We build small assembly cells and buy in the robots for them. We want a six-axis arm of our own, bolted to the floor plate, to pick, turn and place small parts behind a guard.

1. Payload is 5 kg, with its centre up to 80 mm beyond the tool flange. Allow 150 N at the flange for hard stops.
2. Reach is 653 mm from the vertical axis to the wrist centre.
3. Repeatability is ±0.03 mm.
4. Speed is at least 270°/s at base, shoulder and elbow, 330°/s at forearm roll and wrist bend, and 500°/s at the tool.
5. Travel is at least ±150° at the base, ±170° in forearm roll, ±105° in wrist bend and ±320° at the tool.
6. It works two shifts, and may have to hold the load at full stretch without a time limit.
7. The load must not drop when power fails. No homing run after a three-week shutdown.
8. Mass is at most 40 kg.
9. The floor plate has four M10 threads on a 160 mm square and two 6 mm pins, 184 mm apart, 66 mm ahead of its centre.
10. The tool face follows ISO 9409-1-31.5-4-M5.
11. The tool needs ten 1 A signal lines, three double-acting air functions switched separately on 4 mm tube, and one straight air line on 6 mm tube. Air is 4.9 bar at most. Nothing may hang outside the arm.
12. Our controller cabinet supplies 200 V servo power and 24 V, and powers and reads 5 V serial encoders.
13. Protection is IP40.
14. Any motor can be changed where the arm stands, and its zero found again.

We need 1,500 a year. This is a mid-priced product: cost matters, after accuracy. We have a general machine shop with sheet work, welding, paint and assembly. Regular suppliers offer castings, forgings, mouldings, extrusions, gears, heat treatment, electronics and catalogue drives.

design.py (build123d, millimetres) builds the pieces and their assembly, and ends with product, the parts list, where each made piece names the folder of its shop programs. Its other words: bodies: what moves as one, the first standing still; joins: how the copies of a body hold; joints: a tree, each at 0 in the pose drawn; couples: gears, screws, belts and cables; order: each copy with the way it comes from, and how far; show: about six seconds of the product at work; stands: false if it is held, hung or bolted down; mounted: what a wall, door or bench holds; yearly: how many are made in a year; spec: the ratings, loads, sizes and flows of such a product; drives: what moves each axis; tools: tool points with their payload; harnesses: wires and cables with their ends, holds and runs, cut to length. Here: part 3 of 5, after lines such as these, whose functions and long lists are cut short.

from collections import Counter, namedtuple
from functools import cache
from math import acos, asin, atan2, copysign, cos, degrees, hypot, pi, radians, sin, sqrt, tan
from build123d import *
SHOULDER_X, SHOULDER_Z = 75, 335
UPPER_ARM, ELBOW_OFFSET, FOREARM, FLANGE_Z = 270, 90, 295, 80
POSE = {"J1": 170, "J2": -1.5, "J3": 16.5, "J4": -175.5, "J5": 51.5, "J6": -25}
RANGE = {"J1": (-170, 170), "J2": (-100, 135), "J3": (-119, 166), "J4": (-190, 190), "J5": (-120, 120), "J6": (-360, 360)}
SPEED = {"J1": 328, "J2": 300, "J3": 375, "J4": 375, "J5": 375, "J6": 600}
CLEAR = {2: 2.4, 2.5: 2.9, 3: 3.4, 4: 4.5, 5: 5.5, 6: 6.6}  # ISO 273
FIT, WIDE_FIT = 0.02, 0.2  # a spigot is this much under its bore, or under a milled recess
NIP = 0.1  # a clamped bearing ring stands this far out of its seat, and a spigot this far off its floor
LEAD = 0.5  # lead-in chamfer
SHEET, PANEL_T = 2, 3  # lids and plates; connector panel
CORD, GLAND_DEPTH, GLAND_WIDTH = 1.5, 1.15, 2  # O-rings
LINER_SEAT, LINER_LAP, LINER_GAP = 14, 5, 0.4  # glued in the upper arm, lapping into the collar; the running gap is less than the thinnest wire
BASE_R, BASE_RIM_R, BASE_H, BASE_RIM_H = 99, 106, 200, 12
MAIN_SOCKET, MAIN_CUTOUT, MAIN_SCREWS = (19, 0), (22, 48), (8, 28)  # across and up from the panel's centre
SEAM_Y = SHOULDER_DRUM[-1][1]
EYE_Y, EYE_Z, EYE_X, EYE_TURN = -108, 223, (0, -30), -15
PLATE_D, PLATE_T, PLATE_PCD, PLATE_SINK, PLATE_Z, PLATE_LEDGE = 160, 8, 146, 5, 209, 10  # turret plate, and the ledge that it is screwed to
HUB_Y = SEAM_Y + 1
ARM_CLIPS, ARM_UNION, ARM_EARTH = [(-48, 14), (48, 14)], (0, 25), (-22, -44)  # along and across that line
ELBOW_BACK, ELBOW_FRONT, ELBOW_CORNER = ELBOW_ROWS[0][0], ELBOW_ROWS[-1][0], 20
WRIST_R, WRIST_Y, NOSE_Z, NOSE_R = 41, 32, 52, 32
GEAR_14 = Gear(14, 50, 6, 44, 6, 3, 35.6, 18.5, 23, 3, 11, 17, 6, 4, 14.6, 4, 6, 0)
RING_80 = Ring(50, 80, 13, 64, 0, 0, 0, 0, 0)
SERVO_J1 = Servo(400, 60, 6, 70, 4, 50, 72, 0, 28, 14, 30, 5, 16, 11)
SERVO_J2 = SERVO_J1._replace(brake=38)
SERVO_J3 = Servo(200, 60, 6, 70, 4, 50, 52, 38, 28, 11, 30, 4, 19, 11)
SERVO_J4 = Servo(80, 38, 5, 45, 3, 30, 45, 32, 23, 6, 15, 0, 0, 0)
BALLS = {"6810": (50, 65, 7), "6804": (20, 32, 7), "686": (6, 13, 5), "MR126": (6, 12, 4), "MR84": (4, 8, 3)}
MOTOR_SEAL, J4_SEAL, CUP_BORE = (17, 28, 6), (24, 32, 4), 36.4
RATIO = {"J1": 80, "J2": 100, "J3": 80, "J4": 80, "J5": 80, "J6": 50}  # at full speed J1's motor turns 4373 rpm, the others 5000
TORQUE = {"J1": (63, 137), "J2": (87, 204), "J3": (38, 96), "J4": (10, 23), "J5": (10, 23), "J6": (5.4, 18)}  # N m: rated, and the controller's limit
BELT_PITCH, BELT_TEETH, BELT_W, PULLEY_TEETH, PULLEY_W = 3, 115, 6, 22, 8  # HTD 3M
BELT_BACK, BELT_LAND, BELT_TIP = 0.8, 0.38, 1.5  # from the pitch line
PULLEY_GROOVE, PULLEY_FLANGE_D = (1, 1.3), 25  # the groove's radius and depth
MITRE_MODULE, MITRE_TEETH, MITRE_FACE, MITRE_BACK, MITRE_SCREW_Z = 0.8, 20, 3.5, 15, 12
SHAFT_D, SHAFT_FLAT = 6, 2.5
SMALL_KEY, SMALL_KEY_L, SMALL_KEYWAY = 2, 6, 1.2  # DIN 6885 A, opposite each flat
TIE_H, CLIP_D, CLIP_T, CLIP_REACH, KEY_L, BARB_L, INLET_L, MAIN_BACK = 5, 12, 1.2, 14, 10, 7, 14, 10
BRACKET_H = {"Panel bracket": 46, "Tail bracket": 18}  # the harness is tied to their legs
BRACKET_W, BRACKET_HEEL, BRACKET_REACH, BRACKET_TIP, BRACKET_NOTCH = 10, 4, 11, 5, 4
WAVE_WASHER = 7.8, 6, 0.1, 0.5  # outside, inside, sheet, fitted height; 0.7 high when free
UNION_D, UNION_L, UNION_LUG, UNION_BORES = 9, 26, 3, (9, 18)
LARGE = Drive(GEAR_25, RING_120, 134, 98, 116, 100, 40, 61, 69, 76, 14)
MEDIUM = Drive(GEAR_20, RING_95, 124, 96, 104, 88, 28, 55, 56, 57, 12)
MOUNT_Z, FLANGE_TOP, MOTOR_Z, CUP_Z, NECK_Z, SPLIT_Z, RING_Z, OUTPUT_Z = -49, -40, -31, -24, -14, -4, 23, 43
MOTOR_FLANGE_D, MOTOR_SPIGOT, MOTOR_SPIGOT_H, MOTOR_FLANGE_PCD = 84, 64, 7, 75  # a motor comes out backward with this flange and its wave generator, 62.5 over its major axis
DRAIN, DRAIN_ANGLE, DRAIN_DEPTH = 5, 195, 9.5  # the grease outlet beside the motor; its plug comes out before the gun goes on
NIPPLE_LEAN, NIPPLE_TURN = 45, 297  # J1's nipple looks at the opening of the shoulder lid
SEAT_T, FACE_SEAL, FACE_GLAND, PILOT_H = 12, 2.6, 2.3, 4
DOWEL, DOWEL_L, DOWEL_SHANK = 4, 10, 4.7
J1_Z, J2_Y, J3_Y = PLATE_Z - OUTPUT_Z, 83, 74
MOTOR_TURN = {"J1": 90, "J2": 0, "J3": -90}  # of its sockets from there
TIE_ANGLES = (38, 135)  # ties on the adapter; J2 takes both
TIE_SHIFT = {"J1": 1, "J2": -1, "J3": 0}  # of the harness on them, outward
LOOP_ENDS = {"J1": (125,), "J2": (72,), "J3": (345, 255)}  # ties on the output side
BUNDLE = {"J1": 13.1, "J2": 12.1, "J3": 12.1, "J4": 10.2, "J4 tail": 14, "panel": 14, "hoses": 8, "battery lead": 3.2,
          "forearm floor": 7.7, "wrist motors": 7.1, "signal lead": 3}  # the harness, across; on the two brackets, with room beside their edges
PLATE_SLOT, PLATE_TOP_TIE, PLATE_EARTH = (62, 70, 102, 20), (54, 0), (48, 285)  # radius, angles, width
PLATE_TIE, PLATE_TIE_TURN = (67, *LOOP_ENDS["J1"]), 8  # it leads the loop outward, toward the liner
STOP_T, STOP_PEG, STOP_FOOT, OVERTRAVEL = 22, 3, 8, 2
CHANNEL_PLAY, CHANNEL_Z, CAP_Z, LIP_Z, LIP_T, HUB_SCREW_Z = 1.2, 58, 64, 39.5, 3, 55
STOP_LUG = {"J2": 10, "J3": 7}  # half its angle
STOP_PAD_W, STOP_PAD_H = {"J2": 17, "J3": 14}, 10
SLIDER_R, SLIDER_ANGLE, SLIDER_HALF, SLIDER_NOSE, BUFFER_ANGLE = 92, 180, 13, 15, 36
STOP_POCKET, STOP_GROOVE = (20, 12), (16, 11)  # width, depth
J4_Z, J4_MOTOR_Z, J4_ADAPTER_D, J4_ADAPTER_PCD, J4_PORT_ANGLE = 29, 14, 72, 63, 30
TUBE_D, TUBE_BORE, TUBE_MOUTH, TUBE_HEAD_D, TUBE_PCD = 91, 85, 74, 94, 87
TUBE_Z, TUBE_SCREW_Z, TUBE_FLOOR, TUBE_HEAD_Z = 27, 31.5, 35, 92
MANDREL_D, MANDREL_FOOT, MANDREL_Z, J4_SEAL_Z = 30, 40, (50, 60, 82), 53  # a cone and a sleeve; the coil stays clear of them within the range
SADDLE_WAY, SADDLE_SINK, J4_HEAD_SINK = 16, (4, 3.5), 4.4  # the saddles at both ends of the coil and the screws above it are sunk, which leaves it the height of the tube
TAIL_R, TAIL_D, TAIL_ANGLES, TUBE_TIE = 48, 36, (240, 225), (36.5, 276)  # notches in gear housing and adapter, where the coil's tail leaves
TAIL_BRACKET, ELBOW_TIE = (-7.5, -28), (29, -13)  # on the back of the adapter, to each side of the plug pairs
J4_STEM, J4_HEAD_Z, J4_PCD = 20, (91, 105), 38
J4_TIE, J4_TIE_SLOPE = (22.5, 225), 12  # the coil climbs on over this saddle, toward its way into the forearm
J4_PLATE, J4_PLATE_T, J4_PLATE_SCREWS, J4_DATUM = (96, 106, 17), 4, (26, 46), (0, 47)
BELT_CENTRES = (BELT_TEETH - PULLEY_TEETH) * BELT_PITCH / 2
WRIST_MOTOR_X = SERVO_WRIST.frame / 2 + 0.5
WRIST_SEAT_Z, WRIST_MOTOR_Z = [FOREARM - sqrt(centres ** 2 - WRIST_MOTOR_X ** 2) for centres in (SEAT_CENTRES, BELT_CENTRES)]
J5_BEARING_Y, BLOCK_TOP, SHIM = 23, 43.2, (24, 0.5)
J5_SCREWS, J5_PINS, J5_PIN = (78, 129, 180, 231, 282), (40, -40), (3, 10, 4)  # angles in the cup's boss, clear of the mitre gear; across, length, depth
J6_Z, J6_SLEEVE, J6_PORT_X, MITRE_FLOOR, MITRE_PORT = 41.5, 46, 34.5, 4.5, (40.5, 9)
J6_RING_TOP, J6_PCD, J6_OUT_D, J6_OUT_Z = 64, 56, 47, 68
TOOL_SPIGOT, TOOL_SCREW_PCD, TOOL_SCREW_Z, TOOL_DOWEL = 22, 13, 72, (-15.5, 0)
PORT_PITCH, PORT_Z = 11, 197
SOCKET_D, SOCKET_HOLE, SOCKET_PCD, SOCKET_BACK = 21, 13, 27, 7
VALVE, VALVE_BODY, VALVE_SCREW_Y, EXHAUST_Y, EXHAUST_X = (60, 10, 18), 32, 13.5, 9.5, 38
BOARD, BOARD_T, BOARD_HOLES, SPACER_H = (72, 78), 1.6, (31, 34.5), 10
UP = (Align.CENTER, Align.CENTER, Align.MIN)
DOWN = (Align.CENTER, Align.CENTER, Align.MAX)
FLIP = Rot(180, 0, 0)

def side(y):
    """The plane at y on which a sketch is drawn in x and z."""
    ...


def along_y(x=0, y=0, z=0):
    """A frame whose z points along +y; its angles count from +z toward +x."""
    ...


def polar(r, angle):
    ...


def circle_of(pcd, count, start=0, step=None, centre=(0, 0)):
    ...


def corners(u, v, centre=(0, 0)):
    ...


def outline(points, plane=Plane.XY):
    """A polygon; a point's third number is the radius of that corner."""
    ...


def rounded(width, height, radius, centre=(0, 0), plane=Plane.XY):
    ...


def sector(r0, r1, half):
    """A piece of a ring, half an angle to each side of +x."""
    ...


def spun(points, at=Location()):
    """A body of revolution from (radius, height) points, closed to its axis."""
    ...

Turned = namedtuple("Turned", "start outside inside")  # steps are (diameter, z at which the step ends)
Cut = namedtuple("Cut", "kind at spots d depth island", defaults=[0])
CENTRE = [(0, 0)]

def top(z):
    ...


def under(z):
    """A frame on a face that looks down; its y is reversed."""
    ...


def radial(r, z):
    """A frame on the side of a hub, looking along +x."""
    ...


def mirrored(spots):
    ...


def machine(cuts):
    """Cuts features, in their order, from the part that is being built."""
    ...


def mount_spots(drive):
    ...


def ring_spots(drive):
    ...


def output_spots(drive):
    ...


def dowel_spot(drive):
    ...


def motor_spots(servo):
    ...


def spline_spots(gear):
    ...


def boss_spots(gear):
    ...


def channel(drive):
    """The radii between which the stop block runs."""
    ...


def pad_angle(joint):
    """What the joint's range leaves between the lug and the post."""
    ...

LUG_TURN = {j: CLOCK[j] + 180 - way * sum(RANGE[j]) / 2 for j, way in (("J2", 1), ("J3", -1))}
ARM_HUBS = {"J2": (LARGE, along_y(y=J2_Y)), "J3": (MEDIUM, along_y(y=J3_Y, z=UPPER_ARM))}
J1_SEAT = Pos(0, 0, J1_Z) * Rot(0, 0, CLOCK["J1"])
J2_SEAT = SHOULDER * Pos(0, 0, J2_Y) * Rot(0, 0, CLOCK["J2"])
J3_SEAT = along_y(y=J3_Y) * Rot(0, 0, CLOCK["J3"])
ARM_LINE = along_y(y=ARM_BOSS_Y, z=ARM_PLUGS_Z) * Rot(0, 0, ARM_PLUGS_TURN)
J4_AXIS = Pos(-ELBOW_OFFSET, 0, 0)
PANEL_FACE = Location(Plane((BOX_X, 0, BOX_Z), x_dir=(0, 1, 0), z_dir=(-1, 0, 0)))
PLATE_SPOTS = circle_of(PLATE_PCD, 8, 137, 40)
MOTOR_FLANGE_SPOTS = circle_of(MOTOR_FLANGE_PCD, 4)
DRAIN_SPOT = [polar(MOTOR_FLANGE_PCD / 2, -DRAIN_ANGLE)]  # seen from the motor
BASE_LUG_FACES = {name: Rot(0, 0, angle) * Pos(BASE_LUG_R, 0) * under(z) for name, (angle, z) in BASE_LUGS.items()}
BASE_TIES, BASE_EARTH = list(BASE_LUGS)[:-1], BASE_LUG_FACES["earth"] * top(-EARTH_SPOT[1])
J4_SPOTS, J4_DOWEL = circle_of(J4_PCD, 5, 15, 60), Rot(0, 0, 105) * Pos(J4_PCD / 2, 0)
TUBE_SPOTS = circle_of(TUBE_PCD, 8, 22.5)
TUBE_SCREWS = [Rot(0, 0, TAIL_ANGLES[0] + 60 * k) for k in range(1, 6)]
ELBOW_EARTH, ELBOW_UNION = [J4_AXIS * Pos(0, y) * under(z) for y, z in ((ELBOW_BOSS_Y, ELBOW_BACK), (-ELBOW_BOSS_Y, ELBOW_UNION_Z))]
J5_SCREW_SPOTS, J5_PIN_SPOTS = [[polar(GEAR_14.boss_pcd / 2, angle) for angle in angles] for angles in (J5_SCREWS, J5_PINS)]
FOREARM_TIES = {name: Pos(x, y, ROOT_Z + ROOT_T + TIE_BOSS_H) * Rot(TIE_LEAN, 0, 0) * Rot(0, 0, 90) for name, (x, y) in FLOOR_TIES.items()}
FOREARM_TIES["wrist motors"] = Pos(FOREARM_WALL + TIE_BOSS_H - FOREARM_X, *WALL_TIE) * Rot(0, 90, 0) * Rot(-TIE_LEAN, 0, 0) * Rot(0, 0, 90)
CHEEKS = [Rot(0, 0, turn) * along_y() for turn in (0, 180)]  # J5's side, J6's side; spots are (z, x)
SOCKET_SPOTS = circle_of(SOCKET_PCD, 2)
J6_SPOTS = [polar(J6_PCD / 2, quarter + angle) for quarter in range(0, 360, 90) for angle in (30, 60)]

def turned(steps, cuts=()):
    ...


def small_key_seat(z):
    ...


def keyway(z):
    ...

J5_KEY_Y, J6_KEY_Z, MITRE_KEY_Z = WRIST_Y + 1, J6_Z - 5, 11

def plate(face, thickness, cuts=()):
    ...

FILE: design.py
def make_key(gear):
    with BuildPart() as key:
        Box(gear.key, gear.key, KEY_L)
    return key.part


def make_small_key():
    with BuildPart() as key:
        with BuildSketch():
            SlotOverall(SMALL_KEY_L, SMALL_KEY, rotation=90)
        extrude(amount=SMALL_KEY)
    return key.part


def make_o_ring(bore, cord=CORD):
    with BuildPart() as ring:
        Torus((bore + cord) / 2, cord / 2)
    return ring.part


def make_face_seal(drive):
    """A four-lobed ring, on which the inner ring of the bearing runs."""
    r, half = (drive.seal + FACE_SEAL) / 2, FACE_SEAL / 2
    lobe = [Vector(0.7 * half, 0), Vector(half, 0.6 * half), Vector(half, 0.8 * half), Vector(0.8 * half, half), Vector(0.6 * half, half)]
    return ring_of([(r + p.X, p.Y) for turn in range(0, 360, 90) for p in [corner.rotate(Axis.Z, turn) for corner in lobe]])


def make_shim():
    a, b = BALLS["6804"][0] / 2 + 0.05, SHIM[0] / 2
    return ring_of([(a, 0), (b, 0), (b, SHIM[1]), (a, SHIM[1])])


def make_grease_nipple():
    with BuildPart() as nipple:
        add(spun([(2.4, -5.5), (3, -4.9), (3, 3), (2.45, 4.4), (2.45, 5.8), (3.25, 6.8), (3.25, 7.9), (1.6, 10.5)]))
        extrude(Rot(0, 0, 30) * hexagon(7, 0), 3)
        machine([Cut("drill", under(-5.5), CENTRE, 2.5, 8.5), Cut("drill", top(10.5), CENTRE, 2, 0.5)])
        with Locations(top(9.6)):
            Sphere(0.9)  # the ball that closes it
    return nipple.part


def make_angled_grease_nipple():
    head = top(4.5) * Rot(0, NIPPLE_LEAN, 0)
    with BuildPart() as nipple:
        add(spun([(2.4, -5.5), (3, -4.9), (3, 0)]))
        extrude(Rot(0, 0, 30) * hexagon(9, 0), 8)
        add(spun([(3, 0), (3, 5), (2.45, 6.4), (2.45, 7.8), (3.25, 8.8), (3.25, 9.9), (1.6, 12.5)], head))
        machine([Cut("drill", under(-5.5), CENTRE, 2.5, 10), Cut("drill", head * top(12.5), CENTRE, 2, 0.5)])
        with Locations(head * top(11.6)):
            Sphere(0.9)  # the ball that closes it
    return nipple.part


def make_wave_washer():
    outside, inside, sheet, height = WAVE_WASHER
    wave = (height - sheet) / 2
    rims = [Edge.make_spline([(*polar(d / 2, a), wave + wave * cos(radians(3 * a))) for a in range(0, 360, 10)], periodic=True) for d in (inside, outside)]
    with BuildPart() as washer:
        extrude(Face.make_surface_from_curves(*rims), sheet, dir=(0, 0, 1))
    return washer.part


def ring_of(points):
    with BuildPart() as ring:
        revolve(outline(points, Plane.XZ), Axis.Z)
    return ring.part

def make_lip_seal(bore, od, width):
    a, b = bore / 2, od / 2 + 0.1  # its rubber jacket is oversize
    return ring_of([(a + 0.8, 0), (b, 0), (b, width), (b - 1, width), (b - 1, 1.2), (a + 1.8, 1.2), (a + 1.8, width - 0.5), (a + 0.5, width - 0.5), (a, width - 1.2), (a, width - 1.8)])


def race(bore, od, width, pitch_d, outer):
    p, mid = pitch_d / 2, width / 2
    h, gap = min(0.28 * width, 0.13 * (od - bore)), min(0.07 * (od - bore), 0.6)
    if outer:
        return ring_of([(p + gap, 0), (od / 2 - 0.3, 0), (od / 2, 0.3), (od / 2, width - 0.3), (od / 2 - 0.3, width), (p + gap, width), (p + gap, mid + h - gap + 0.04), (p + h + 0.04, mid), (p + gap, mid - h + gap - 0.04)])
    return ring_of([(bore / 2 + 0.2, 0), (p - gap, 0), (p - gap, mid - h), (p, mid - h), (p + h, mid), (p, mid + h), (p - gap, mid + h), (p - gap, width), (bore / 2 + 0.2, width), (bore / 2, width - 0.2), (bore / 2, 0.2)])


def make_ball_ring(name, outer):
    bore, od, width = BALLS[name]
    return race(bore, od, width, (bore + od) / 2, outer)


def make_roller_ring(ring, outer):
    with BuildPart() as part:
        add(race(*ring[:4], outer))
        if ring.screw:
            with Locations(top(ring.width)), PolarLocations((ring.outer_pcd if outer else ring.inner_pcd) / 2, 8, 22.5):
                CounterBoreHole(CLEAR[ring.screw] / 2, ring.head / 2, ring.sink) if outer else Hole(ring.screw / 2)
    return part.part


def make_circular_spline(gear):
    return turned(Turned(-gear.width, [(gear.od - FIT, 0)], [(gear.pitch_d + 0.1, 0)]), [Cut("drill", top(0), spline_spots(gear), CLEAR[gear.screw], gear.width)])


def cup_wall(gear):
    """Its outer radius and its thickness."""
    return gear.pitch_d / 2 - 0.15, 0.012 * gear.pitch_d


def flexible_cup(gear):
    (r, t), b, z = cup_wall(gear), gear.boss / 2, gear.depth
    return ring_of([(gear.bore / 2, z), (b, z), (b, z - t / 2), (r, z - t / 2, 3 * t), (r, 0.3 - gear.width), (r - t, 0.3 - gear.width), (r - t, z - 1.5 * t, 2 * t),
                    (b, z - 1.5 * t), (b, z - gear.boss_t), (gear.bore / 2, z - gear.boss_t)])


def make_flexspline(gear, pinned=False):
    with BuildPart() as cup:
        add(flexible_cup(gear))
        machine([Cut("drill", top(gear.depth), J5_SCREW_SPOTS if pinned else boss_spots(gear), CLEAR[gear.boss_screw], gear.boss_t)])
        if pinned:
            machine([Cut("drill", top(gear.depth), J5_PIN_SPOTS, J5_PIN[0], gear.boss_t)])
    return cup.part


def hub_keyway():
    """Broaches the part that is being built for a small key."""
    extrude(outline(corners(SMALL_KEY / 2, SMALL_KEY / 2, (-SHAFT_D / 2, 0))), 30, both=True, mode=Mode.SUBTRACT)


def wave_screw_z(gear, inward):
    return 2 if inward else -gear.width - 1.5


def make_wave_generator(gear, inward=False):
    """Its hub points to the motor, or into the cup."""
    ball, track, (r, t) = 0.07 * gear.pitch_d, 0.41 * gear.pitch_d, cup_wall(gear)
    with BuildPart() as plug:
        Cylinder(r - t - FIT, gear.width - 0.3, align=DOWN)
        with BuildSketch(Plane.XY.offset(-gear.width)):
            Circle(track + 0.4 * ball)
            Circle(track - 0.4 * ball, mode=Mode.SUBTRACT)
            with PolarLocations(track, 23):
                Circle(ball / 2, mode=Mode.SUBTRACT)
        extrude(amount=gear.width / 2, mode=Mode.SUBTRACT)
        Cylinder(gear.hub / 2, gear.hub_h + (0 if inward else gear.width), align=UP if inward else DOWN)
        Hole(gear.shaft / 2 + FIT / 2)
        if gear.key:
            with Locations((gear.shaft / 2, 0, 0)):
                Box(gear.key, gear.key, 60, mode=Mode.SUBTRACT)
        else:
            hub_keyway()
            machine([Cut("thread", radial(gear.hub / 2, wave_screw_z(gear, inward)), CENTRE, 2.5, gear.hub / 2)])
    return plug.part


def servo_sockets(servo):
    """Frames on the mouths of a motor's power and encoder sockets; z is the way the plug comes out."""
    half, back = servo.frame / 2, -servo.stator - servo.brake
    if servo.key:
        return Pos(half + 5, -servo.socket_y, back + (22 if servo.brake else 13)) * Rot(0, 0, 90), Pos(half + 5, servo.socket_y, back - 8) * Rot(0, 0, 90)
    return [radial(half, -servo.stator - z) * Pos(servo.socket_y, 0) for z in (8, 20)]


def make_servo_stator(servo, tapped=False):
    half = servo.frame / 2
    with BuildPart() as case:
        extrude(rounded(servo.frame, servo.frame, 0.08 * servo.frame), -servo.stator)
        with BuildSketch(Plane.XY.offset(-servo.flange)):
            with Locations(*corners(half, half)):
                RectangleRounded(0.33 * servo.frame, 0.33 * servo.frame, servo.screw)
        extrude(amount=-servo.stator, mode=Mode.SUBTRACT)
        add(spun([((servo.pilot - FIT) / 2, 0), ((servo.pilot - FIT) / 2, 2), (servo.pilot / 2 - LEAD, 2.5)]))
        machine([Cut("drill", top(0), motor_spots(servo), servo.screw if tapped else CLEAR[servo.screw], servo.flange)])
        add(spun([(0.27 * servo.frame, 6 - servo.stator), (0.27 * servo.frame, -10)]), mode=Mode.SUBTRACT)
        Hole(servo_journal(servo) + 0.03)
        if servo.key and not servo.brake:
            add(socket_block(servo_sockets(servo)[0], servo))
    return case.part


def servo_journal(servo):
    return MOTOR_SEAL[0] / 2 if servo.key else 4


def socket_block(mouth, servo):
    with BuildPart() as block:
        extrude(rounded(12, 16, 1, (0, 3.5)) if servo.key else rounded(12, 9, 1), -12)
    return mouth * block.part


def make_servo_rotor(servo):
    r, magnets, end = servo_journal(servo), 0.27 * servo.frame - 0.5, -servo.stator - servo.brake - 10
    with BuildPart() as rotor:
        add(spun([(r, end), (r, 6.1 - servo.stator), (magnets, 6.1 - servo.stator), (magnets, -10.1), (r, -10.1), (r, servo.shoulder or 3),
                  (servo.shaft / 2, servo.shoulder or 3), (servo.shaft / 2, servo.reach - 0.4), (servo.shaft / 2 - 0.4, servo.reach)]))
        if servo.key:
            with Locations(key_seat(servo)):
                Box(servo.key, servo.key, KEY_L, mode=Mode.SUBTRACT)
            machine([Cut("tap", top(servo.reach), CENTRE, 4, 9)])
        else:
            with Locations((SHAFT_FLAT + 1, 0, 4)):
                Box(2, servo.shaft, servo.reach, align=UP, mode=Mode.SUBTRACT)
            machine([keyway(servo.reach - PULLEY_W / 2)])
    return rotor.part


def key_seat(servo):
    return Pos(servo.shaft / 2 - 0.1 * servo.key, 0, servo.reach - 0.5 - KEY_L / 2)


def make_servo_brake(servo):
    r, back = servo.frame / 2 - 1, -servo.stator - servo.brake
    with BuildPart() as brake:
        add(spun([(r - 0.5, back), (r, back + 0.5), (r, -servo.stator)]))
        Hole(servo_journal(servo) + 0.3, -back)
        add([socket_block(mouth, servo) for mouth in servo_sockets(servo)[:1 if servo.key else 2]])
    return brake.part


def make_servo_encoder(servo):
    r, back = servo.frame / 2 - 1.5, -servo.stator - servo.brake
    with BuildPart() as encoder:
        add(spun([(r, back - servo.encoder, 3), (r, back)]))
        machine([Cut("drill", top(back), CENTRE, 2 * servo_journal(servo) + 1, 11)])
        if servo.key:
            add(socket_block(servo_sockets(servo)[1], servo))
    return encoder.part


def make_flange_unit_housing():
    """Sleeve with the circular spline, and the outer ring of the crossed rollers."""
    sleeve, teeth, out, low = (J6_SLEEVE - FIT) / 2, GEAR_14.pitch_d / 2 + 0.05, J6_OUT_D / 2 + 0.2, J6_Z - GEAR_14.width
    mid = (NOSE_Z + J6_RING_TOP) / 2
    with BuildPart() as housing:
        add(ring_of([(teeth, low), (sleeve - LEAD, low), (sleeve, low + LEAD), (sleeve, NOSE_Z), (NOSE_R, NOSE_Z), (NOSE_R, J6_RING_TOP - 0.8), (NOSE_R - 0.8, J6_RING_TOP),
                     (out + 1.3, J6_RING_TOP), (out + 1.3, J6_RING_TOP + 2), (out, J6_RING_TOP + 2), (out, mid + 1.85), (out + 1.85, mid), (out, mid - 1.85), (out, NOSE_Z + 1.5), (teeth + 1, NOSE_Z + 1.5), (teeth + 1, J6_Z), (teeth, J6_Z)]))
        machine([Cut("drill", top(J6_RING_TOP), J6_SPOTS, CLEAR[3], J6_RING_TOP - NOSE_Z), Cut("spot", top(J6_RING_TOP), J6_SPOTS, 5.8, 1.5),
                 Cut("tap", top(J6_RING_TOP), circle_of(J6_PCD, 4), 3, 9)])
    return housing.part


def make_flange_unit_output():
    """Inner ring of the crossed rollers, with the flexspline."""
    r, mid, boss = J6_OUT_D / 2, (NOSE_Z + J6_RING_TOP) / 2, J6_Z + GEAR_14.depth
    with BuildPart() as output:
        add(ring_of([(0, boss), (19, boss), (19, NOSE_Z + 2), (r, NOSE_Z + 2), (r, mid - 2), (r + 2, mid), (r, mid + 2), (r, J6_OUT_Z - LEAD), (r - LEAD, J6_OUT_Z), (0, J6_OUT_Z)]))
        add(top(J6_Z) * flexible_cup(GEAR_14))
        machine([Cut("seat", top(J6_OUT_Z), CENTRE, TOOL_SPIGOT, 2), Cut("thread", top(J6_OUT_Z - 2), circle_of(TOOL_SCREW_PCD, 6), 3, 5),
                 Cut("ream", top(J6_OUT_Z), [TOOL_DOWEL], DOWEL, 6)])
    return output.part


PULLEY_R = PULLEY_TEETH * BELT_PITCH / (2 * pi)


def make_pulley(flanged=True):
    r, (groove, depth) = PULLEY_R - BELT_LAND, PULLEY_GROOVE
    with BuildPart() as pulley:
        with BuildSketch():
            Circle(r)
            with PolarLocations(r - depth + groove, PULLEY_TEETH):
                Circle(groove, mode=Mode.SUBTRACT)
        extrude(amount=PULLEY_W)
        if flanged:
            with Locations(top(0), top(PULLEY_W - 0.7)):
                Cylinder(PULLEY_FLANGE_D / 2, 0.7, align=UP)
        Hole((SHAFT_D + FIT) / 2)
        hub_keyway()
        machine([Cut("thread", radial(r, PULLEY_W / 2), CENTRE, 3, r)])
    return pulley.part


def make_belt():
    """Round two equal pulleys, at the origin and along x."""
    def spot(s, h):
        turn, s = divmod(s, BELT_CENTRES + pi * PULLEY_R)
        u, v = polar(PULLEY_R + h, 90 - degrees(max(s - BELT_CENTRES, 0) / PULLEY_R))
        u += min(s, BELT_CENTRES)
        return (BELT_CENTRES - u, -v) if turn else (u, v)

    tooth = [(-0.95, -BELT_LAND), (-0.5, -BELT_TIP), (0.5, -BELT_TIP), (0.95, -BELT_LAND)]
    with BuildPart() as belt:
        with BuildSketch():
            with Locations((BELT_CENTRES / 2, 0)):
                SlotCenterToCenter(BELT_CENTRES, 2 * (PULLEY_R + BELT_BACK))
        extrude(amount=BELT_W)
        extrude(outline([spot(k * BELT_PITCH + u, h) for k in range(BELT_TEETH) for u, h in tooth]), BELT_W, mode=Mode.SUBTRACT)
    return belt.part


def make_mitre_gear():
    """Straight bevel teeth on a 45 degree cone whose apex is the origin."""
    m = MITRE_MODULE
    cone = m * MITRE_TEETH / sqrt(2)
    toe = 1 - MITRE_FACE / cone

    def on_back(h, scale=1):
        return scale * (cone + h) / sqrt(2), scale * (cone - h) / sqrt(2)

    def half_gap(h):
        pressure, flank = radians(20), acos(min(1, cone * cos(radians(20)) / (cone + h)))
        return (cone + h) * ((pi * m / 4 + 0.025) / cone - tan(pressure) + pressure + tan(flank) - flank)

    heights = [-1.25 * m, -0.7 * m, -0.3 * m, 0.1 * m, 0.6 * m, 1.2 * m]
    flanks = [(h, half_gap(h)) for h in heights] + [(h, -half_gap(h)) for h in heights[::-1]]
    with BuildPart() as gap:
        loft([Face(Wire.make_polygon([(on_back(h, s)[0], s * w, on_back(h, s)[1]) for h, w in flanks])) for s in (toe - 0.1, 1.1)], ruled=True)
    with BuildPart() as gear:
        add(spun([on_back(-1.6 * m, toe), on_back(m, toe), on_back(m), on_back(-1.8 * m), (6, on_back(-1.8 * m)[1]), (6, MITRE_BACK - 0.5), (4, MITRE_BACK - 0.5), (4, MITRE_BACK)]))
        with PolarLocations(0, MITRE_TEETH, 180 / MITRE_TEETH):
            add(gap.part, mode=Mode.SUBTRACT)
        Hole((SHAFT_D + FIT) / 2)
        hub_keyway()
        machine([Cut("thread", radial(6, MITRE_SCREW_Z), CENTRE, 3, 6)])
    return gear.part


def make_stop_pad(joint):
    """A strip, bent to its channel."""
    inner = channel(ARM_HUBS[joint][0])[0] + CHANNEL_PLAY
    return plate(sector(inner, inner + STOP_PAD_W[joint], pad_angle(joint) / 2), STOP_PAD_H)


def make_stop_buffer():
    """Wider than the groove above it, into which it bulges."""
    half = STOP_POCKET[0] / 2 - 0.5
    return plate(sector(SLIDER_R - half, SLIDER_R + half, BUFFER_ANGLE / 2), STOP_POCKET[1])


LINER_H = OUTPUT_Z - FLANGE_TOP - LINER_GAP  # past the seam of J1, up to the turret plate
SEAM_LINER_H = LINER_LAP + HUB_Y - SEAM_Y + LINER_SEAT


def make_liner(seat, height, thickness):
    r = (seat - 0.1) / 2
    return ring_of([(r - thickness, 0), (r, 0), (r, height), (r - thickness, height)])


def make_eye_bolt():
    with BuildPart() as eye:
        add(spun([(3.2, -13), (4, -12), (4, 0), (10, 0), (10, 2.5), (6, 6)]))
        with Locations(Pos(0, 0, 18) * Rot(90, 0, 0)):
            Torus(14, 4)
    return eye.part


def make_tie_mount():
    """A saddle for a cable that runs along y; the tie passes under its two bars."""
    with BuildPart() as mount:
        extrude(rounded(7, 15, 1.5), TIE_H)
        with Locations((0, 5.2, 2.8), (0, -5.2, 2.8)):
            Box(10, 2.8, 1.4, mode=Mode.SUBTRACT)
        machine([Cut("drill", top(TIE_H), CENTRE, 3.2, TIE_H), Cut("spot", top(TIE_H), CENTRE, 6, TIE_H - 2)])
    return mount.part


CLIP_AXIS, CLIP_LEGS = CLIP_D / 2 + CLIP_T, 2 * CLIP_T + 0.2


def make_cable_clip():
    """A band round a cable that runs along y, with both legs toward +x."""
    r, bend, upper, tip = (CLIP_D + CLIP_T) / 2, 1 + CLIP_T / 2, CLIP_LEGS - CLIP_T / 2, CLIP_REACH + 5
    fall = degrees(asin((CLIP_AXIS - upper - bend) / (r + bend)))
    root = polar(r + bend, fall)[0]
    with BuildPart() as clip:
        with BuildLine(Plane.XZ) as path:
            Line((tip, CLIP_T / 2), (0, CLIP_T / 2))
            CenterArc((0, CLIP_AXIS), r, -90, -270 - fall)
            CenterArc((root, upper + bend), bend, 180 - fall, 90 + fall)
            Line((root, upper), (tip, upper))
        with BuildSketch(Plane((tip, 0, CLIP_T / 2), x_dir=(0, 1, 0), z_dir=(-1, 0, 0))):
            Rectangle(10, CLIP_T)
        sweep(path=path.line)
        with Locations((CLIP_REACH, 0)):
            Hole(2.2)
        fillet(clip.edges().filter_by(Axis.Z).group_by(Axis.X)[-1], 4)
    return clip.part


def make_hose_union():
    """Two push-in unions side by side along x, with a lug for one screw."""
    with BuildPart() as union:
        extrude(rounded(10, UNION_BORES[1] + 4, 2, (0, (4 - UNION_BORES[1]) / 2)), UNION_LUG)
        with Locations(*[Pos(0, -y, UNION_D / 2) * Rot(0, 90, 0) for y in UNION_BORES]):
            Cylinder(UNION_D / 2 - 0.2, UNION_L - 4)
            Cylinder(3.5, UNION_L)
            Hole(1.25)
        Hole(CLEAR[4] / 2)
    return union.part


def hexagon(across, z):
    return outline(circle_of(across / cos(pi / 6), 6), Plane.XY.offset(z))


def make_air_outlet():
    with BuildPart() as fitting:
        add(spun([(2.5, -3), (2.5, 0), (3.8, 0), (3.8, 6), (4.7, 6), (4.7, 14.5), (3.4, 14.5)]))
        extrude(hexagon(8, 1), 5)
        machine([Cut("drill", top(14.5), CENTRE, 6, 3), Cut("drill", top(14.5), CENTRE, 4, 11), Cut("drill", top(14.5), CENTRE, 2.4, 18)])
        add(make_release_collar(), mode=Mode.SUBTRACT)
    return fitting.part


def make_release_collar():
    return ring_of([(2.1, 11.5), (3.8, 11.5), (3.8, 12.7), (3, 12.7), (3, 15.5), (4.7, 15.5), (4.7, 17), (2.6, 17), (2.1, 16.5)])


def make_air_elbow():
    with BuildPart() as fitting:
        add(spun([(2.5, -3), (2.5, 0), (3.8, 0), (3.8, 8), (5, 8), (5, 19.5, 2)]))
        extrude(hexagon(8, 1), 6.5)
        mouth = Pos(0, 0, 14) * Rot(-90, 0, 0)
        add(spun([(4.4, 0), (4.4, 3), (6, 5), (6, 17), (4.5, 17), (4.5, 18), (6, 18), (6, 19.5)], mouth))
        machine([Cut("drill", mouth * top(19.5), CENTRE, 6, 13), Cut("drill", mouth * top(19.5), CENTRE, 3, 21), Cut("drill", top(14), CENTRE, 2.4, 17)])
    return fitting.part


def make_hose_barb():
    with BuildPart() as fitting:
        add(spun([(2.5, -3), (2.5, 0), (2.8, 0), (2.8, BARB_L)]))
        extrude(Rot(0, 0, 30) * hexagon(6, 0), 3)
        Hole(1.1)
    return fitting.part


def make_air_inlet():
    """A bulkhead push-in union."""
    with BuildPart() as fitting:
        add(spun([(4, -INLET_L), (4, -9), (5, -9), (5, 0), (6.5, 0), (6.5, 16), (7.5, 16), (7.5, 18), (6, 18), (6, 31)]))
        extrude(hexagon(14, 0), 7)
        machine([Cut("drill", top(31), CENTRE, 6, 14), Cut("drill", top(31), CENTRE, 2.5, 31 + INLET_L)])
    return fitting.part


def make_air_inlet_nut():
    with BuildPart() as nut:
        extrude(hexagon(13, 0), 4)
        Hole(5)
    return nut.part


def make_earth_lock_washer():
    with BuildPart() as washer:
        extrude(outline([polar(3.3 + 0.7 * (k % 2), 18 * k) for k in range(20)]), 0.5)
        Hole(2.15)
    return washer.part


def make_earth_nut():
    with BuildPart() as nut:
        extrude(hexagon(7, 0), 3.2)
        Hole(2)
    return nut.part


def make_valve():
    length, width, height = VALVE
    with BuildPart() as valve:
        Box(VALVE_BODY, width, height - 2, align=UP)
        Box(10, 6.5, height + 2, align=UP)
        with Locations(*[(s * (length + VALVE_BODY) / 4, 0, 1) for s in (1, -1)]):
            Box((length - VALVE_BODY) / 2, width - 0.4, height - 1, align=UP)
        machine([Cut("drill", top(height), [(VALVE_SCREW_Y, 0), (-VALVE_SCREW_Y, 0)], 2.2, height),
                 Cut("drill", under(0), [(u, 0) for u in (-EXHAUST_Y, -PORT_PITCH / 2, 0, PORT_PITCH / 2, EXHAUST_Y)], 2, 6)])
    return valve.part


def make_round_socket():
    with BuildPart() as socket:
        with BuildSketch():
            Circle(SOCKET_D / 2)
            SlotCenterToCenter(SOCKET_PCD, 6.5)
        extrude(amount=2)
        add(spun([(4.5, -SOCKET_BACK), (4.5, -3.8), (SOCKET_HOLE / 2 - 0.2, -3.8), (SOCKET_HOLE / 2 - 0.2, 0), (SOCKET_D / 2, 0), (SOCKET_D / 2, 10, 0.8)]))
        machine([Cut("drill", top(2), SOCKET_SPOTS, CLEAR[2.5], 2), Cut("drill", top(10), CENTRE, 15, 7), Cut("pocket", top(4), CENTRE, 16, 1)])
    return socket.part


def socket_pins(count):
    return [*circle_of(10.5, count - count // 3), *circle_of(4.6, count // 3)]


def make_socket_insert(pins):
    with BuildPart() as insert:
        add(spun([(8, 3), (8, 4), (7.5, 4), (7.5, 9.5)]))  # its bead lies in a groove of the shell
        machine([Cut("drill", top(9.5), socket_pins(pins), 1, 4)])
    return insert.part


MAIN_COLUMNS = 6
MAIN_PINS = [(3 * (column - 2.5), 3.4 * (row - 5.5)) for row in range(12) for column in range(MAIN_COLUMNS)]


def make_main_socket():
    """A rectangular multi-pole housing, with two pegs for the lever of the cable's hood."""
    width, height = MAIN_CUTOUT
    with BuildPart() as socket:
        extrude(rounded(width + 8, height + 16, 3), 3)
        extrude(rounded(width + 5, height + 1, 3), 20)
        extrude(rounded(width - 0.6, height - 0.6, 2), -MAIN_BACK)
        extrude(rounded(width, height - 4, 2, plane=Plane.XY.offset(20)), -10, mode=Mode.SUBTRACT)
        with BuildSketch(Plane.XY.offset(10)):
            with Locations(*MAIN_PINS):
                Circle(0.5)
        extrude(amount=6)
        with Locations(*[Pos(0, s * (height / 2 + 2), 13) * Rot(90, 0, 0) for s in (1, -1)]):
            Cylinder(2, 5)
        machine([Cut("drill", top(3), corners(*MAIN_SCREWS), CLEAR[3], 3)])
    return socket.part


def make_spacer():
    with BuildPart() as spacer:
        extrude(hexagon(5.5, 0), SPACER_H)
        Hole(1.5)
    return spacer.part


# ---------------------------------------------------------------- Where each copy sits, and the order of assembly
# Screws of the drives are class 12.9. They, the set screws, plugs and dowels go in with thread locker, which also seals them,
# and each bolted bearing lies on liquid gasket; the joins list neither

BASE = Rot(0, 0, 180)
TURRET = BASE * Rot(0, 0, POSE["J1"])
ARM = TURRET * Pos(SHOULDER_X, 0, SHOULDER_Z) * Rot(0, POSE["J2"], 0)
ELBOW = ARM * Pos(0, 0, UPPER_ARM) * Rot(0, POSE["J3"], 0)
TUBE = ELBOW * J4_AXIS
FORE = TUBE * Rot(0, 0, POSE["J4"] + 180)
WRIST = FORE * Pos(0, 0, FOREARM) * Rot(0, POSE["J5"], 0)
TOOL = WRIST * Rot(0, 0, POSE["J6"])
PANEL = BASE * PANEL_FACE
EARTH_STACK = 1.3  # lock washer and ring terminal

PLACES, BODIES, JOINS, JOINTS, COUPLES, DRIVES, GROUPS, MOTORS, HOLDS, ENDS = {}, {"base": []}, [], [], [], [], {}, {}, {}, {}


def point(at, *local):
    return [round(v, 3) for v in (at * Pos(*(local or (0, 0, 0)))).position]


def way(at, *local):
    return [round(v, 6) for v in (at * Pos(*(local or (0, 0, 1)))).position - at.position]


def put(piece, body, at):
    """Places one more copy of a piece on a body, and gives its name."""
    PLACES.setdefault(piece, []).append(at)
    name = f"{piece}-{len(PLACES[piece])}"
    BODIES.setdefault(body, []).append(name)
    return name


def step(names, at, travel=60):
    """A step of the order: the copies come along the z of a frame."""
    return {"put": [names] if isinstance(names, str) else list(names), "from": way(at), "travel": travel}


def group(name, first, *steps):
    GROUPS["@" + name] = {"group": name, "steps": [{"put": [first] if isinstance(first, str) else first}, *steps]}
    return "@" + name


def benches(steps):
    """The groups that these steps take, each after the groups that it takes itself."""
    taken = [GROUPS[name] for one in steps for name in one["put"] if name in GROUPS]
    return [bench for built in taken for bench in (*benches(built["steps"]), built)]


def screws(piece, body, at, spots=CENTRE, travel=50):
    return step([put(piece, body, at * Pos(u, v)) for u, v in spots], at, travel)


def hinge(name, on, moves, at, axis=(0, 0, 1)):
    JOINTS.append({"name": name, "type": "hinge", "on": on, "moves": moves, "at": point(at), "axis": way(at, *axis)})
    if name in RANGE:
        JOINTS[-1]["range"] = [end - POSE[name] for end in RANGE[name]]


def servomotor(joint, piece, servo, body, at, shaft_turn=0):
    """Places a motor with its face on a frame, and gives its parts: stator, rotor, brake, encoder."""
    rotor = f"{joint} rotor"
    parts = [put(f"{piece} stator", body, at), put(f"{piece} rotor", rotor, at * Rot(0, 0, shaft_turn))]
    parts += [put(f"{piece} {part}", body, at) for part in ("brake", "encoder")[0 if servo.brake else 1:]]
    hinge(rotor, body, rotor, at)
    DRIVES.append({"joint": joint, "by": parts[:2], "rated": TORQUE[joint][0], "peak": TORQUE[joint][1], "speed": SPEED[joint], "brake": bool(servo.brake)})
    MOTORS[joint] = servo, at, parts
    return parts


def tie_mount(name, body, at, bundle, shift=0, screw_l=8, slope=0):
    """A saddle on a face, with the harness tied along its y. Tied to one bar only, it may cross at a slope."""
    mount, fixing = put("Tie mount", body, at), screws(f"Button screw M3x{screw_l}", body, at * top(2), travel=80)
    HOLDS[name] = {"tie": mount, "at": point(at, shift, 0, TIE_H + bundle / 2), "along": way(at * Rot(slope, 0, 0), 0, 1, 0), "after": fixing["put"][0]}
    return [step(mount, at, 80), fixing]


def bracket_tie(name, piece, body, at, bundle, screw):
    """A bracket on a face, with the harness tied along its z."""
    bracket, fixing = put(piece, body, at), screws(screw, body, at * top(SHEET), travel=120)
    HOLDS[name] = {"tie": bracket, "at": point(at, BRACKET_REACH + bundle / 2, 0, BRACKET_H[piece] - BRACKET_TIP), "along": way(at), "after": fixing["put"][0]}
    return [step(bracket, at, 120), fixing]


def p_clip(name, body, at):
    clip = put("Cable clip", body, at * Pos(CLIP_REACH, 0) * Rot(0, 0, 180))
    HOLDS[name] = {"by": clip, "at": point(at, CLIP_REACH, 0, CLIP_AXIS), "along": way(at, 0, 1, 0)}
    return [step(clip, at), screws("Screw M4x8", body, at * top(CLIP_LEGS))]


def end(name, on, by, at, pins=()):
    """An end whose wires leave along the z of a frame."""
    ENDS[name] = {"on": on, "by": by, "at": point(at), "out": way(at), "row": way(at, 1, 0, 0), "after": on}
    if pins:
        ENDS[name]["pins"] = {str(n): point(at, u, v, 0) for n, (u, v) in enumerate(pins, 1)}


def earth_screw(name, body, at):
    """A ring terminal on a bare face; its wires leave along x."""
    washer, screw = put("Earth lock washer", body, at), put("Earth screw", body, at * top(EARTH_STACK))
    ENDS[f"{name} earth"] = {"on": screw, "by": "ring M4", "at": point(at, 0, 0, 0.5), "out": way(at, 1, 0, 0), "row": way(at), "after": washer}
    return [step(washer, at), step(screw, at)]


def hose_union(name, body, at, flow):
    """flow: 1 if the air goes along x, -1 if against it."""
    union = put("Hose union", body, at)
    for n, y in enumerate(UNION_BORES, 1):
        for mouth, turn in (("in", -90 * flow), ("out", 90 * flow)):
            end(f"{name} air {n} {mouth}", union, "fitting", at * Pos(0, -y, UNION_D / 2) * Rot(0, turn, 0) * top(UNION_L / 2))
    return [step(union, at), screws("Screw M4x8", body, at * top(UNION_LUG))]


def on_circle(at, r, angle, z):
    return at * Rot(0, 0, angle) * Pos(r, 0, z)


def ball_bearing(name, at, inner, outer):
    """inner, outer: the body of each ring, and the copy that it is pressed to, if any."""
    rings = []
    for ring, (body, *seats) in (("inner", inner), ("outer", outer)):
        rings.append(put(f"Bearing {name} {ring} ring", body, at))
        JOINS.extend([rings[-1], seat, "press"] for seat in seats)
    return rings


def set_screw(piece, length, body, at, z):
    return screws(piece, body, at * radial(SHAFT_FLAT + length, z), travel=40)


def small_key(body, at, z, free_end=1):
    return {"put": [put("Key 2", body, at * small_key_seat(z))], "path": [way(at, -SMALL_KEY, 0, 0), way(at, 0, 0, 40 * free_end)]}


def glued(piece, body, seat, places):
    names = [put(piece, body, at) for at in places]
    JOINS.extend([name, seat, "glue"] for name in names)
    return names


def main_drive(joint, size, drive, servo, fixed, moving, at, out):
    """Reducer, bearing and motor of J1, J2 or J3. at lies on the motor's side, out on the output's.
    Gives the reducer, built on the bench, and the steps that screw it to its casting and slide the motor in, both from behind."""
    gear, ring, rotor = drive.gear, drive.ring, f"{joint} rotor"
    keyed = at * Rot(0, 0, MOTOR_TURN[joint])
    face = keyed * top(MOTOR_Z)
    flange, seal = put("Motor flange", fixed, at), put("Motor seal", fixed, face * top(3.5))
    wave, cup = put(f"{joint} wave generator", rotor, keyed), put(f"{joint} flexspline", moving, out)
    hub, dowel = put(f"{size} output hub", moving, out), put("Dowel", moving, out * Pos(*dowel_spot(drive)[0], OUTPUT_Z - DOWEL_SHANK - NIP))
    JOINS.extend([[seal, flange, "press"], [dowel, hub, "press"]])
    COUPLES.append({"follows": rotor, "drive": joint, "ratio": RATIO[joint] * (1 if joint == "J3" else -1), "between": [wave, cup], "unit": True})
    motor = group(
        f"{joint} motor", flange,
        step(seal, at * FLIP),
        step(servomotor(joint, f"{joint} motor", servo, fixed, face), at * FLIP),
        screws("Screw M4x12", fixed, face * under(-servo.flange), motor_spots(servo), 150),
        step(put(f"O ring {MOTOR_SPIGOT}", fixed, at * top(CUP_Z + LEAD + CORD / 2)), at),
        {"put": [put(f"Key {gear.key}", rotor, face * key_seat(servo))], "path": [way(keyed, 3.2, 0, 0), way(at, 0, 0, 40)]},
        step(wave, at),
        step(put("Shaft cap", rotor, at), at),
        screws("Screw M4x10", rotor, at * top(3)))
    housing = group(
        f"{joint} housing", put(f"{size} gear housing", fixed, at),
        step(put(f"{joint} circular spline", fixed, at), at * FLIP),
        screws({4: "Screw M4x16", 3: "Screw M3x14"}[gear.screw], fixed, at * under(-gear.width), spline_spots(gear)),
        step(put(f"O ring {gear.od}", fixed, at * top(SPLIT_Z + GLAND_DEPTH / 2)), at * FLIP))
    output = group(
        f"{joint} output", [put(f"Roller bearing {ring.od} outer ring", fixed, at * top(RING_Z)), put(f"Roller bearing {ring.od} inner ring", moving, out * top(RING_Z))],
        step(hub, at),
        step(dowel, at),
        screws("Angled grease nipple" if joint == "J1" else "Grease nipple", moving, out * Rot(0, 0, NIPPLE_TURN) * top(OUTPUT_Z + PILOT_H)),
        step(cup, at * FLIP),
        screws({6: "Screw M6x14", 5: "Screw M5x12"}[gear.boss_screw], moving, out * under(gear.depth - gear.boss_t), boss_spots(gear)))
    ring_face, spots, stop = at * top(RING_Z + ring.width), ring_spots(drive), []
    if joint in STOP_LUG:
        stop = [step(put(f"{joint} stop block", fixed, ring_face * top(-STOP_PEG)), at),
                screws(f"Screw M{ring.screw}x55", fixed, ring_face * top(STOP_FOOT - ring.screw), spots[:2], 80)]
    ties = zip(("in", "loop")[:1 + (joint == "J2")], TIE_ANGLES)
    reducer = group(
        f"{joint} reducer", put(f"{size} motor adapter", fixed, at),
        screws(f"Set screw M{DRAIN}x{DRAIN}", fixed, at * under(CUP_Z + 0.5), DRAIN_SPOT),
        *[one for name, angle in ties for one in tie_mount(f"{joint} {name}", fixed, on_circle(at, drive.tie_r, angle, FLANGE_TOP), BUNDLE[joint], TIE_SHIFT[joint])],
        step(housing, at),
        step(put(f"Face seal {drive.seal}", fixed, at * top(RING_Z - FACE_GLAND / 2)), at),
        step(output, at),
        screws(f"Screw M{ring.screw}x45", fixed, ring_face * top(-ring.sink), spots[len(stop):], 70),
        *stop)
    return reducer, [
        screws("Screw M5x20", fixed, at * under(MOUNT_Z - SEAT_T), mirrored(mount_spots(drive)), 150),
        step(motor, at * FLIP, 200),
        screws("Screw M4x14", fixed, at * under(MOTOR_Z), MOTOR_FLANGE_SPOTS, 180)]


def base_and_turret():
    hinge("J1", "base", "turret", BASE * top(J1_Z + RING_Z))
    hinge("J2", "turret", "upper arm", ARM * ARM_HUBS["J2"][1] * top(RING_Z))
    floor, casting = TURRET * top(PLATE_Z), put("Base", "base", BASE)
    pocket = on_circle(BASE, 0, SLIDER_ANGLE, BASE_H - STOP_POCKET[1])
    first, fit_first = main_drive("J1", "Large", LARGE, SERVO_J1, "base", "turret", BASE * J1_SEAT, TURRET * top(J1_Z))
    second, fit_second = main_drive("J2", "Large", LARGE, SERVO_J2, "turret", "upper arm", TURRET * J2_SEAT, ARM * ARM_HUBS["J2"][1])
    disc = group(
        "turret plate", put("Turret plate", "turret", floor),
        *tie_mount("J1 out", "turret", on_circle(floor, *PLATE_TIE, 0) * Rot(0, 0, PLATE_TIE_TURN) * FLIP, BUNDLE["J1"]))
    turret = group(  # the J1 loop is laid, and the turret screwed to its plate, in the open
        "turret", first,
        step(disc, floor),
        screws("Screw M5x25", "turret", floor * top(PLATE_T), output_spots(LARGE)),
        *tie_mount("turret", "turret", on_circle(floor, *PLATE_TOP_TIE, PLATE_T), BUNDLE["J1"]),
        *earth_screw("turret", "turret", on_circle(floor, *PLATE_EARTH, PLATE_T) * Rot(0, 0, 90)),
        step(put("Turret", "turret", TURRET), floor),
        screws("Screw M5x12", "turret", floor * under(PLATE_SINK), mirrored(PLATE_SPOTS), 120),
        screws("Lifting eye", "turret", TURRET * Location(side(EYE_Y)) * Pos(EYE_X[0], EYE_Z) * Rot(0, 0, EYE_TURN)))
    return [
        {"put": [casting]},
        step(glued("Liner", "base", casting, [BASE * top(J1_Z + FLANGE_TOP)]), BASE, 90),
        step(glued("Stop buffer", "base", casting, [pocket * Rot(0, 0, s * (SLIDER_HALF + BUFFER_ANGLE / 2)) for s in (1, -1)]), BASE),
        step(put("Stop slider", "base", pocket), BASE),
        step(turret, BASE, 120), *fit_first,
        *[one for name in BASE_TIES for one in tie_mount(name, "base", BASE * BASE_LUG_FACES[name], BUNDLE.get(name, BUNDLE["J1"]))],
        step(second, TURRET * J2_SEAT, 90), *fit_second]

def arm_and_elbow():
    hinge("J3", "upper arm", "elbow", ARM * ARM_HUBS["J3"][1] * top(RING_Z))
    casting, line, fittings, bolts = put("Upper arm", "upper arm", ARM), ARM * ARM_LINE, [], {}
    for joint, (drive, hub) in ARM_HUBS.items():
        out, d = ARM * hub, drive.ring.screw
        pads = [on_circle(out, 0, LUG_TURN[joint] + s * (STOP_LUG[joint] + pad_angle(joint) / 2), CHANNEL_Z - STOP_PAD_H) for s in (1, -1)]
        fittings.append(step(glued(f"{joint} stop pad", "upper arm", casting, pads), out * FLIP, 80))
        fittings.append(step(glued(f"{joint} liner", "upper arm", casting, [out * top(SEAM_Y - LINER_LAP - hub.position.Y)]), out * FLIP))
        for name, angle in zip(("out", "slot"), LOOP_ENDS[joint]):
            fittings += tie_mount(f"{joint} {name}", "upper arm", on_circle(out, drive.loop_r, angle, OUTPUT_Z) * FLIP, BUNDLE[joint])
        bolts[joint] = screws(f"Washer screw M{d}x30", "upper arm", out * top(HUB_SCREW_Z), output_spots(drive))
    for name, spot in zip(("arm low", "arm high"), ARM_CLIPS):
        fittings += p_clip(name, "upper arm", line * Pos(*spot) * Rot(0, 0, -90))
    arm = group("upper arm", casting, *fittings, *hose_union("arm", "upper arm", line * Pos(*ARM_UNION), 1), *earth_screw("arm", "upper arm", line * Pos(*ARM_EARTH) * Rot(0, 0, 90)))
    third, fit_third = main_drive("J3", "Medium", MEDIUM, SERVO_J3, "elbow", "upper arm", ELBOW * J3_SEAT, ARM * ARM_HUBS["J3"][1])
    elbow = group("elbow", put("Elbow housing", "elbow", ELBOW), step(third, ELBOW * J3_SEAT, 90), *fit_third)
    return [step(arm, ARM * along_y(), 90), bolts["J2"], step(elbow, ARM * along_y() * FLIP, 90), bolts["J3"]]


def forearm_roll():
    """The forearm with the whole J4 drive and its harness, built on the bench and slid into the elbow."""
    seat, down, gear = ELBOW_FRONT - RING_80.width, TUBE * FLIP, TUBE * top(J4_Z)
    hinge("J4", "elbow", "forearm", TUBE * top(seat))
    face, keyed = TUBE * top(J4_MOTOR_Z), gear * Rot(0, 0, J4_PORT_ANGLE)
    housing, seal = put("J4 gear housing", "elbow", TUBE), put("J4 seal", "elbow", TUBE * under(J4_SEAL_Z))
    shaft, dowel = put("J4 shaft", "forearm", FORE), put("Dowel", "forearm", FORE * J4_DOWEL * top(J4_HEAD_Z[1] - DOWEL_SHANK))
    wave, cup = put("J4 wave generator", "J4 rotor", keyed), put("J4 flexspline", "forearm", FORE * top(J4_Z))
    JOINS.extend([[seal, housing, "press"], [dowel, shaft, "press"]])
    COUPLES.append({"follows": "J4 rotor", "drive": "J4", "ratio": -RATIO["J4"], "between": [wave, cup], "unit": True})
    motor = group(
        "J4 motor", put("J4 adapter", "elbow", TUBE),
        step(servomotor("J4", "J4 motor", SERVO_J4, "elbow", face, J4_PORT_ANGLE), down),
        screws("Screw M3x10", "elbow", face * under(-SERVO_J4.flange), motor_spots(SERVO_J4), 120),
        small_key("J4 rotor", face * Rot(0, 0, J4_PORT_ANGLE), SERVO_J4.reach - PULLEY_W / 2),
        step(wave, TUBE),
        set_screw("Set screw M2.5x4", 4, "J4 rotor", keyed, wave_screw_z(GEAR_14, False)),
        screws("Set screw M4x5", "elbow", keyed * radial(J4_ADAPTER_D / 2 - 0.5, wave_screw_z(GEAR_14, False))))
    sleeve = group(
        "J4 tube", put("J4 tube", "elbow", TUBE),
        step([put("Roller bearing 80 outer ring", "elbow", TUBE * top(seat)), put("Roller bearing 80 inner ring", "forearm", FORE * top(seat))], TUBE),
        step(put("J4 plate", "elbow", TUBE * top(ELBOW_FRONT)), TUBE),
        screws("Sunk screw M3x12", "elbow", TUBE * top(ELBOW_FRONT + J4_PLATE_T), TUBE_SPOTS))
    floor = group("J4 housing", housing, step(seal, down), *tie_mount("J4 in", "elbow", on_circle(TUBE, *TUBE_TIE, TUBE_FLOOR - SADDLE_SINK[0]), BUNDLE["J4"], screw_l=6))
    unit = group(
        "forearm", put("Forearm", "forearm", FORE),
        *[one for name, boss in FOREARM_TIES.items() for one in tie_mount(name, "forearm", FORE * boss, BUNDLE[name], screw_l=6)],
        step(sleeve, down),
        step(group("J4 shaft", shaft, step(dowel, TUBE)), down, 90),
        screws("Screw M4x20", "forearm", FORE * under(J4_HEAD_Z[0] + J4_HEAD_SINK), mirrored(J4_SPOTS), 100),
        *tie_mount("J4 out", "forearm", on_circle(FORE, *J4_TIE, J4_HEAD_Z[0] + SADDLE_SINK[1]) * FLIP, BUNDLE["J4"], screw_l=6, slope=J4_TIE_SLOPE),
        step(floor, down),
        *[screws("Sunk screw M3x8", "elbow", TUBE * turn * radial(TUBE_D / 2, TUBE_SCREW_Z)) for turn in TUBE_SCREWS],
        step(cup, down),
        screws("Screw M4x8", "forearm", FORE * under(J4_Z + GEAR_14.depth - GEAR_14.boss_t), boss_spots(GEAR_14)),
        step(put("J4 circular spline", "elbow", gear), down),
        screws("Screw M3x12", "elbow", gear * under(-GEAR_14.width), spline_spots(GEAR_14)),
        step(put(f"O ring {GEAR_14.od}", "elbow", gear * top(SPLIT_Z + GLAND_DEPTH / 2)), down),
        step(motor, down),
        screws("Screw M3x16", "elbow", face * FLIP, circle_of(J4_ADAPTER_PCD, 4), 120),
        *bracket_tie("J4 tail", "Tail bracket", "elbow", face * Pos(*TAIL_BRACKET) * Rot(0, 0, 180) * FLIP, BUNDLE["J4 tail"], "Button screw M3x8"),
        *tie_mount("elbow", "elbow", face * Pos(*ELBOW_TIE) * FLIP, BUNDLE["J3"]))
    bolts = screws("Sunk screw M4x16", "elbow", TUBE * top(ELBOW_FRONT + J4_PLATE_T), corners(*J4_PLATE_SCREWS))
    HOLDS["elbow"]["after"] = bolts["put"][0]
    return [
        step(unit, TUBE, 220),
        bolts,  # beside the forearm's cheeks, before its covers go on
        *hose_union("elbow", "elbow", ELBOW * ELBOW_UNION, -1),
        *earth_screw("elbow", "elbow", ELBOW * ELBOW_EARTH * Rot(0, 0, 45))]


BELT_TURN = degrees(atan2(-WRIST_MOTOR_X, FOREARM - WRIST_MOTOR_Z))
ROTOR_TURN = BELT_TURN + 180 / PULLEY_TEETH  # each run of a belt ends on half a pitch
MESH_TURN = (180 / MITRE_TEETH - POSE["J5"]) % (-360 / MITRE_TEETH)  # of the cross shaft, with the flats of the J6 shaft toward their ports
FORK = [FORE * cheek * Pos(FOREARM, 0) for cheek in CHEEKS]
INPUTS = [fork * Rot(0, 0, turn) for fork, turn in zip(FORK, (BELT_TURN, MESH_TURN))]


def bevel_shaft(name, body, holder, shaft_piece, at, far_bearing):
    """A shaft in two bearings, each pressed on by its inner ring, with its mitre gear. Gives the group and the gear."""
    shaft, gear = put(shaft_piece, body, at), put("Mitre gear", body, at)
    hinge(body, "wrist", body, at * top(MITRE_BACK))
    return group(
        name, shaft,
        step(ball_bearing("686", at * top(far_bearing - BALLS["686"][2]), (body, shaft), ("wrist",)), at * FLIP),
        step(holder, at * FLIP),
        step(ball_bearing("686", at * top(MITRE_BACK), (body, shaft), ("wrist",)), at * FLIP),
        small_key(body, at, MITRE_KEY_Z, -1),
        step(gear, at * FLIP),
        set_screw("Set screw M3x3", 3, body, at, MITRE_SCREW_Z)), gear
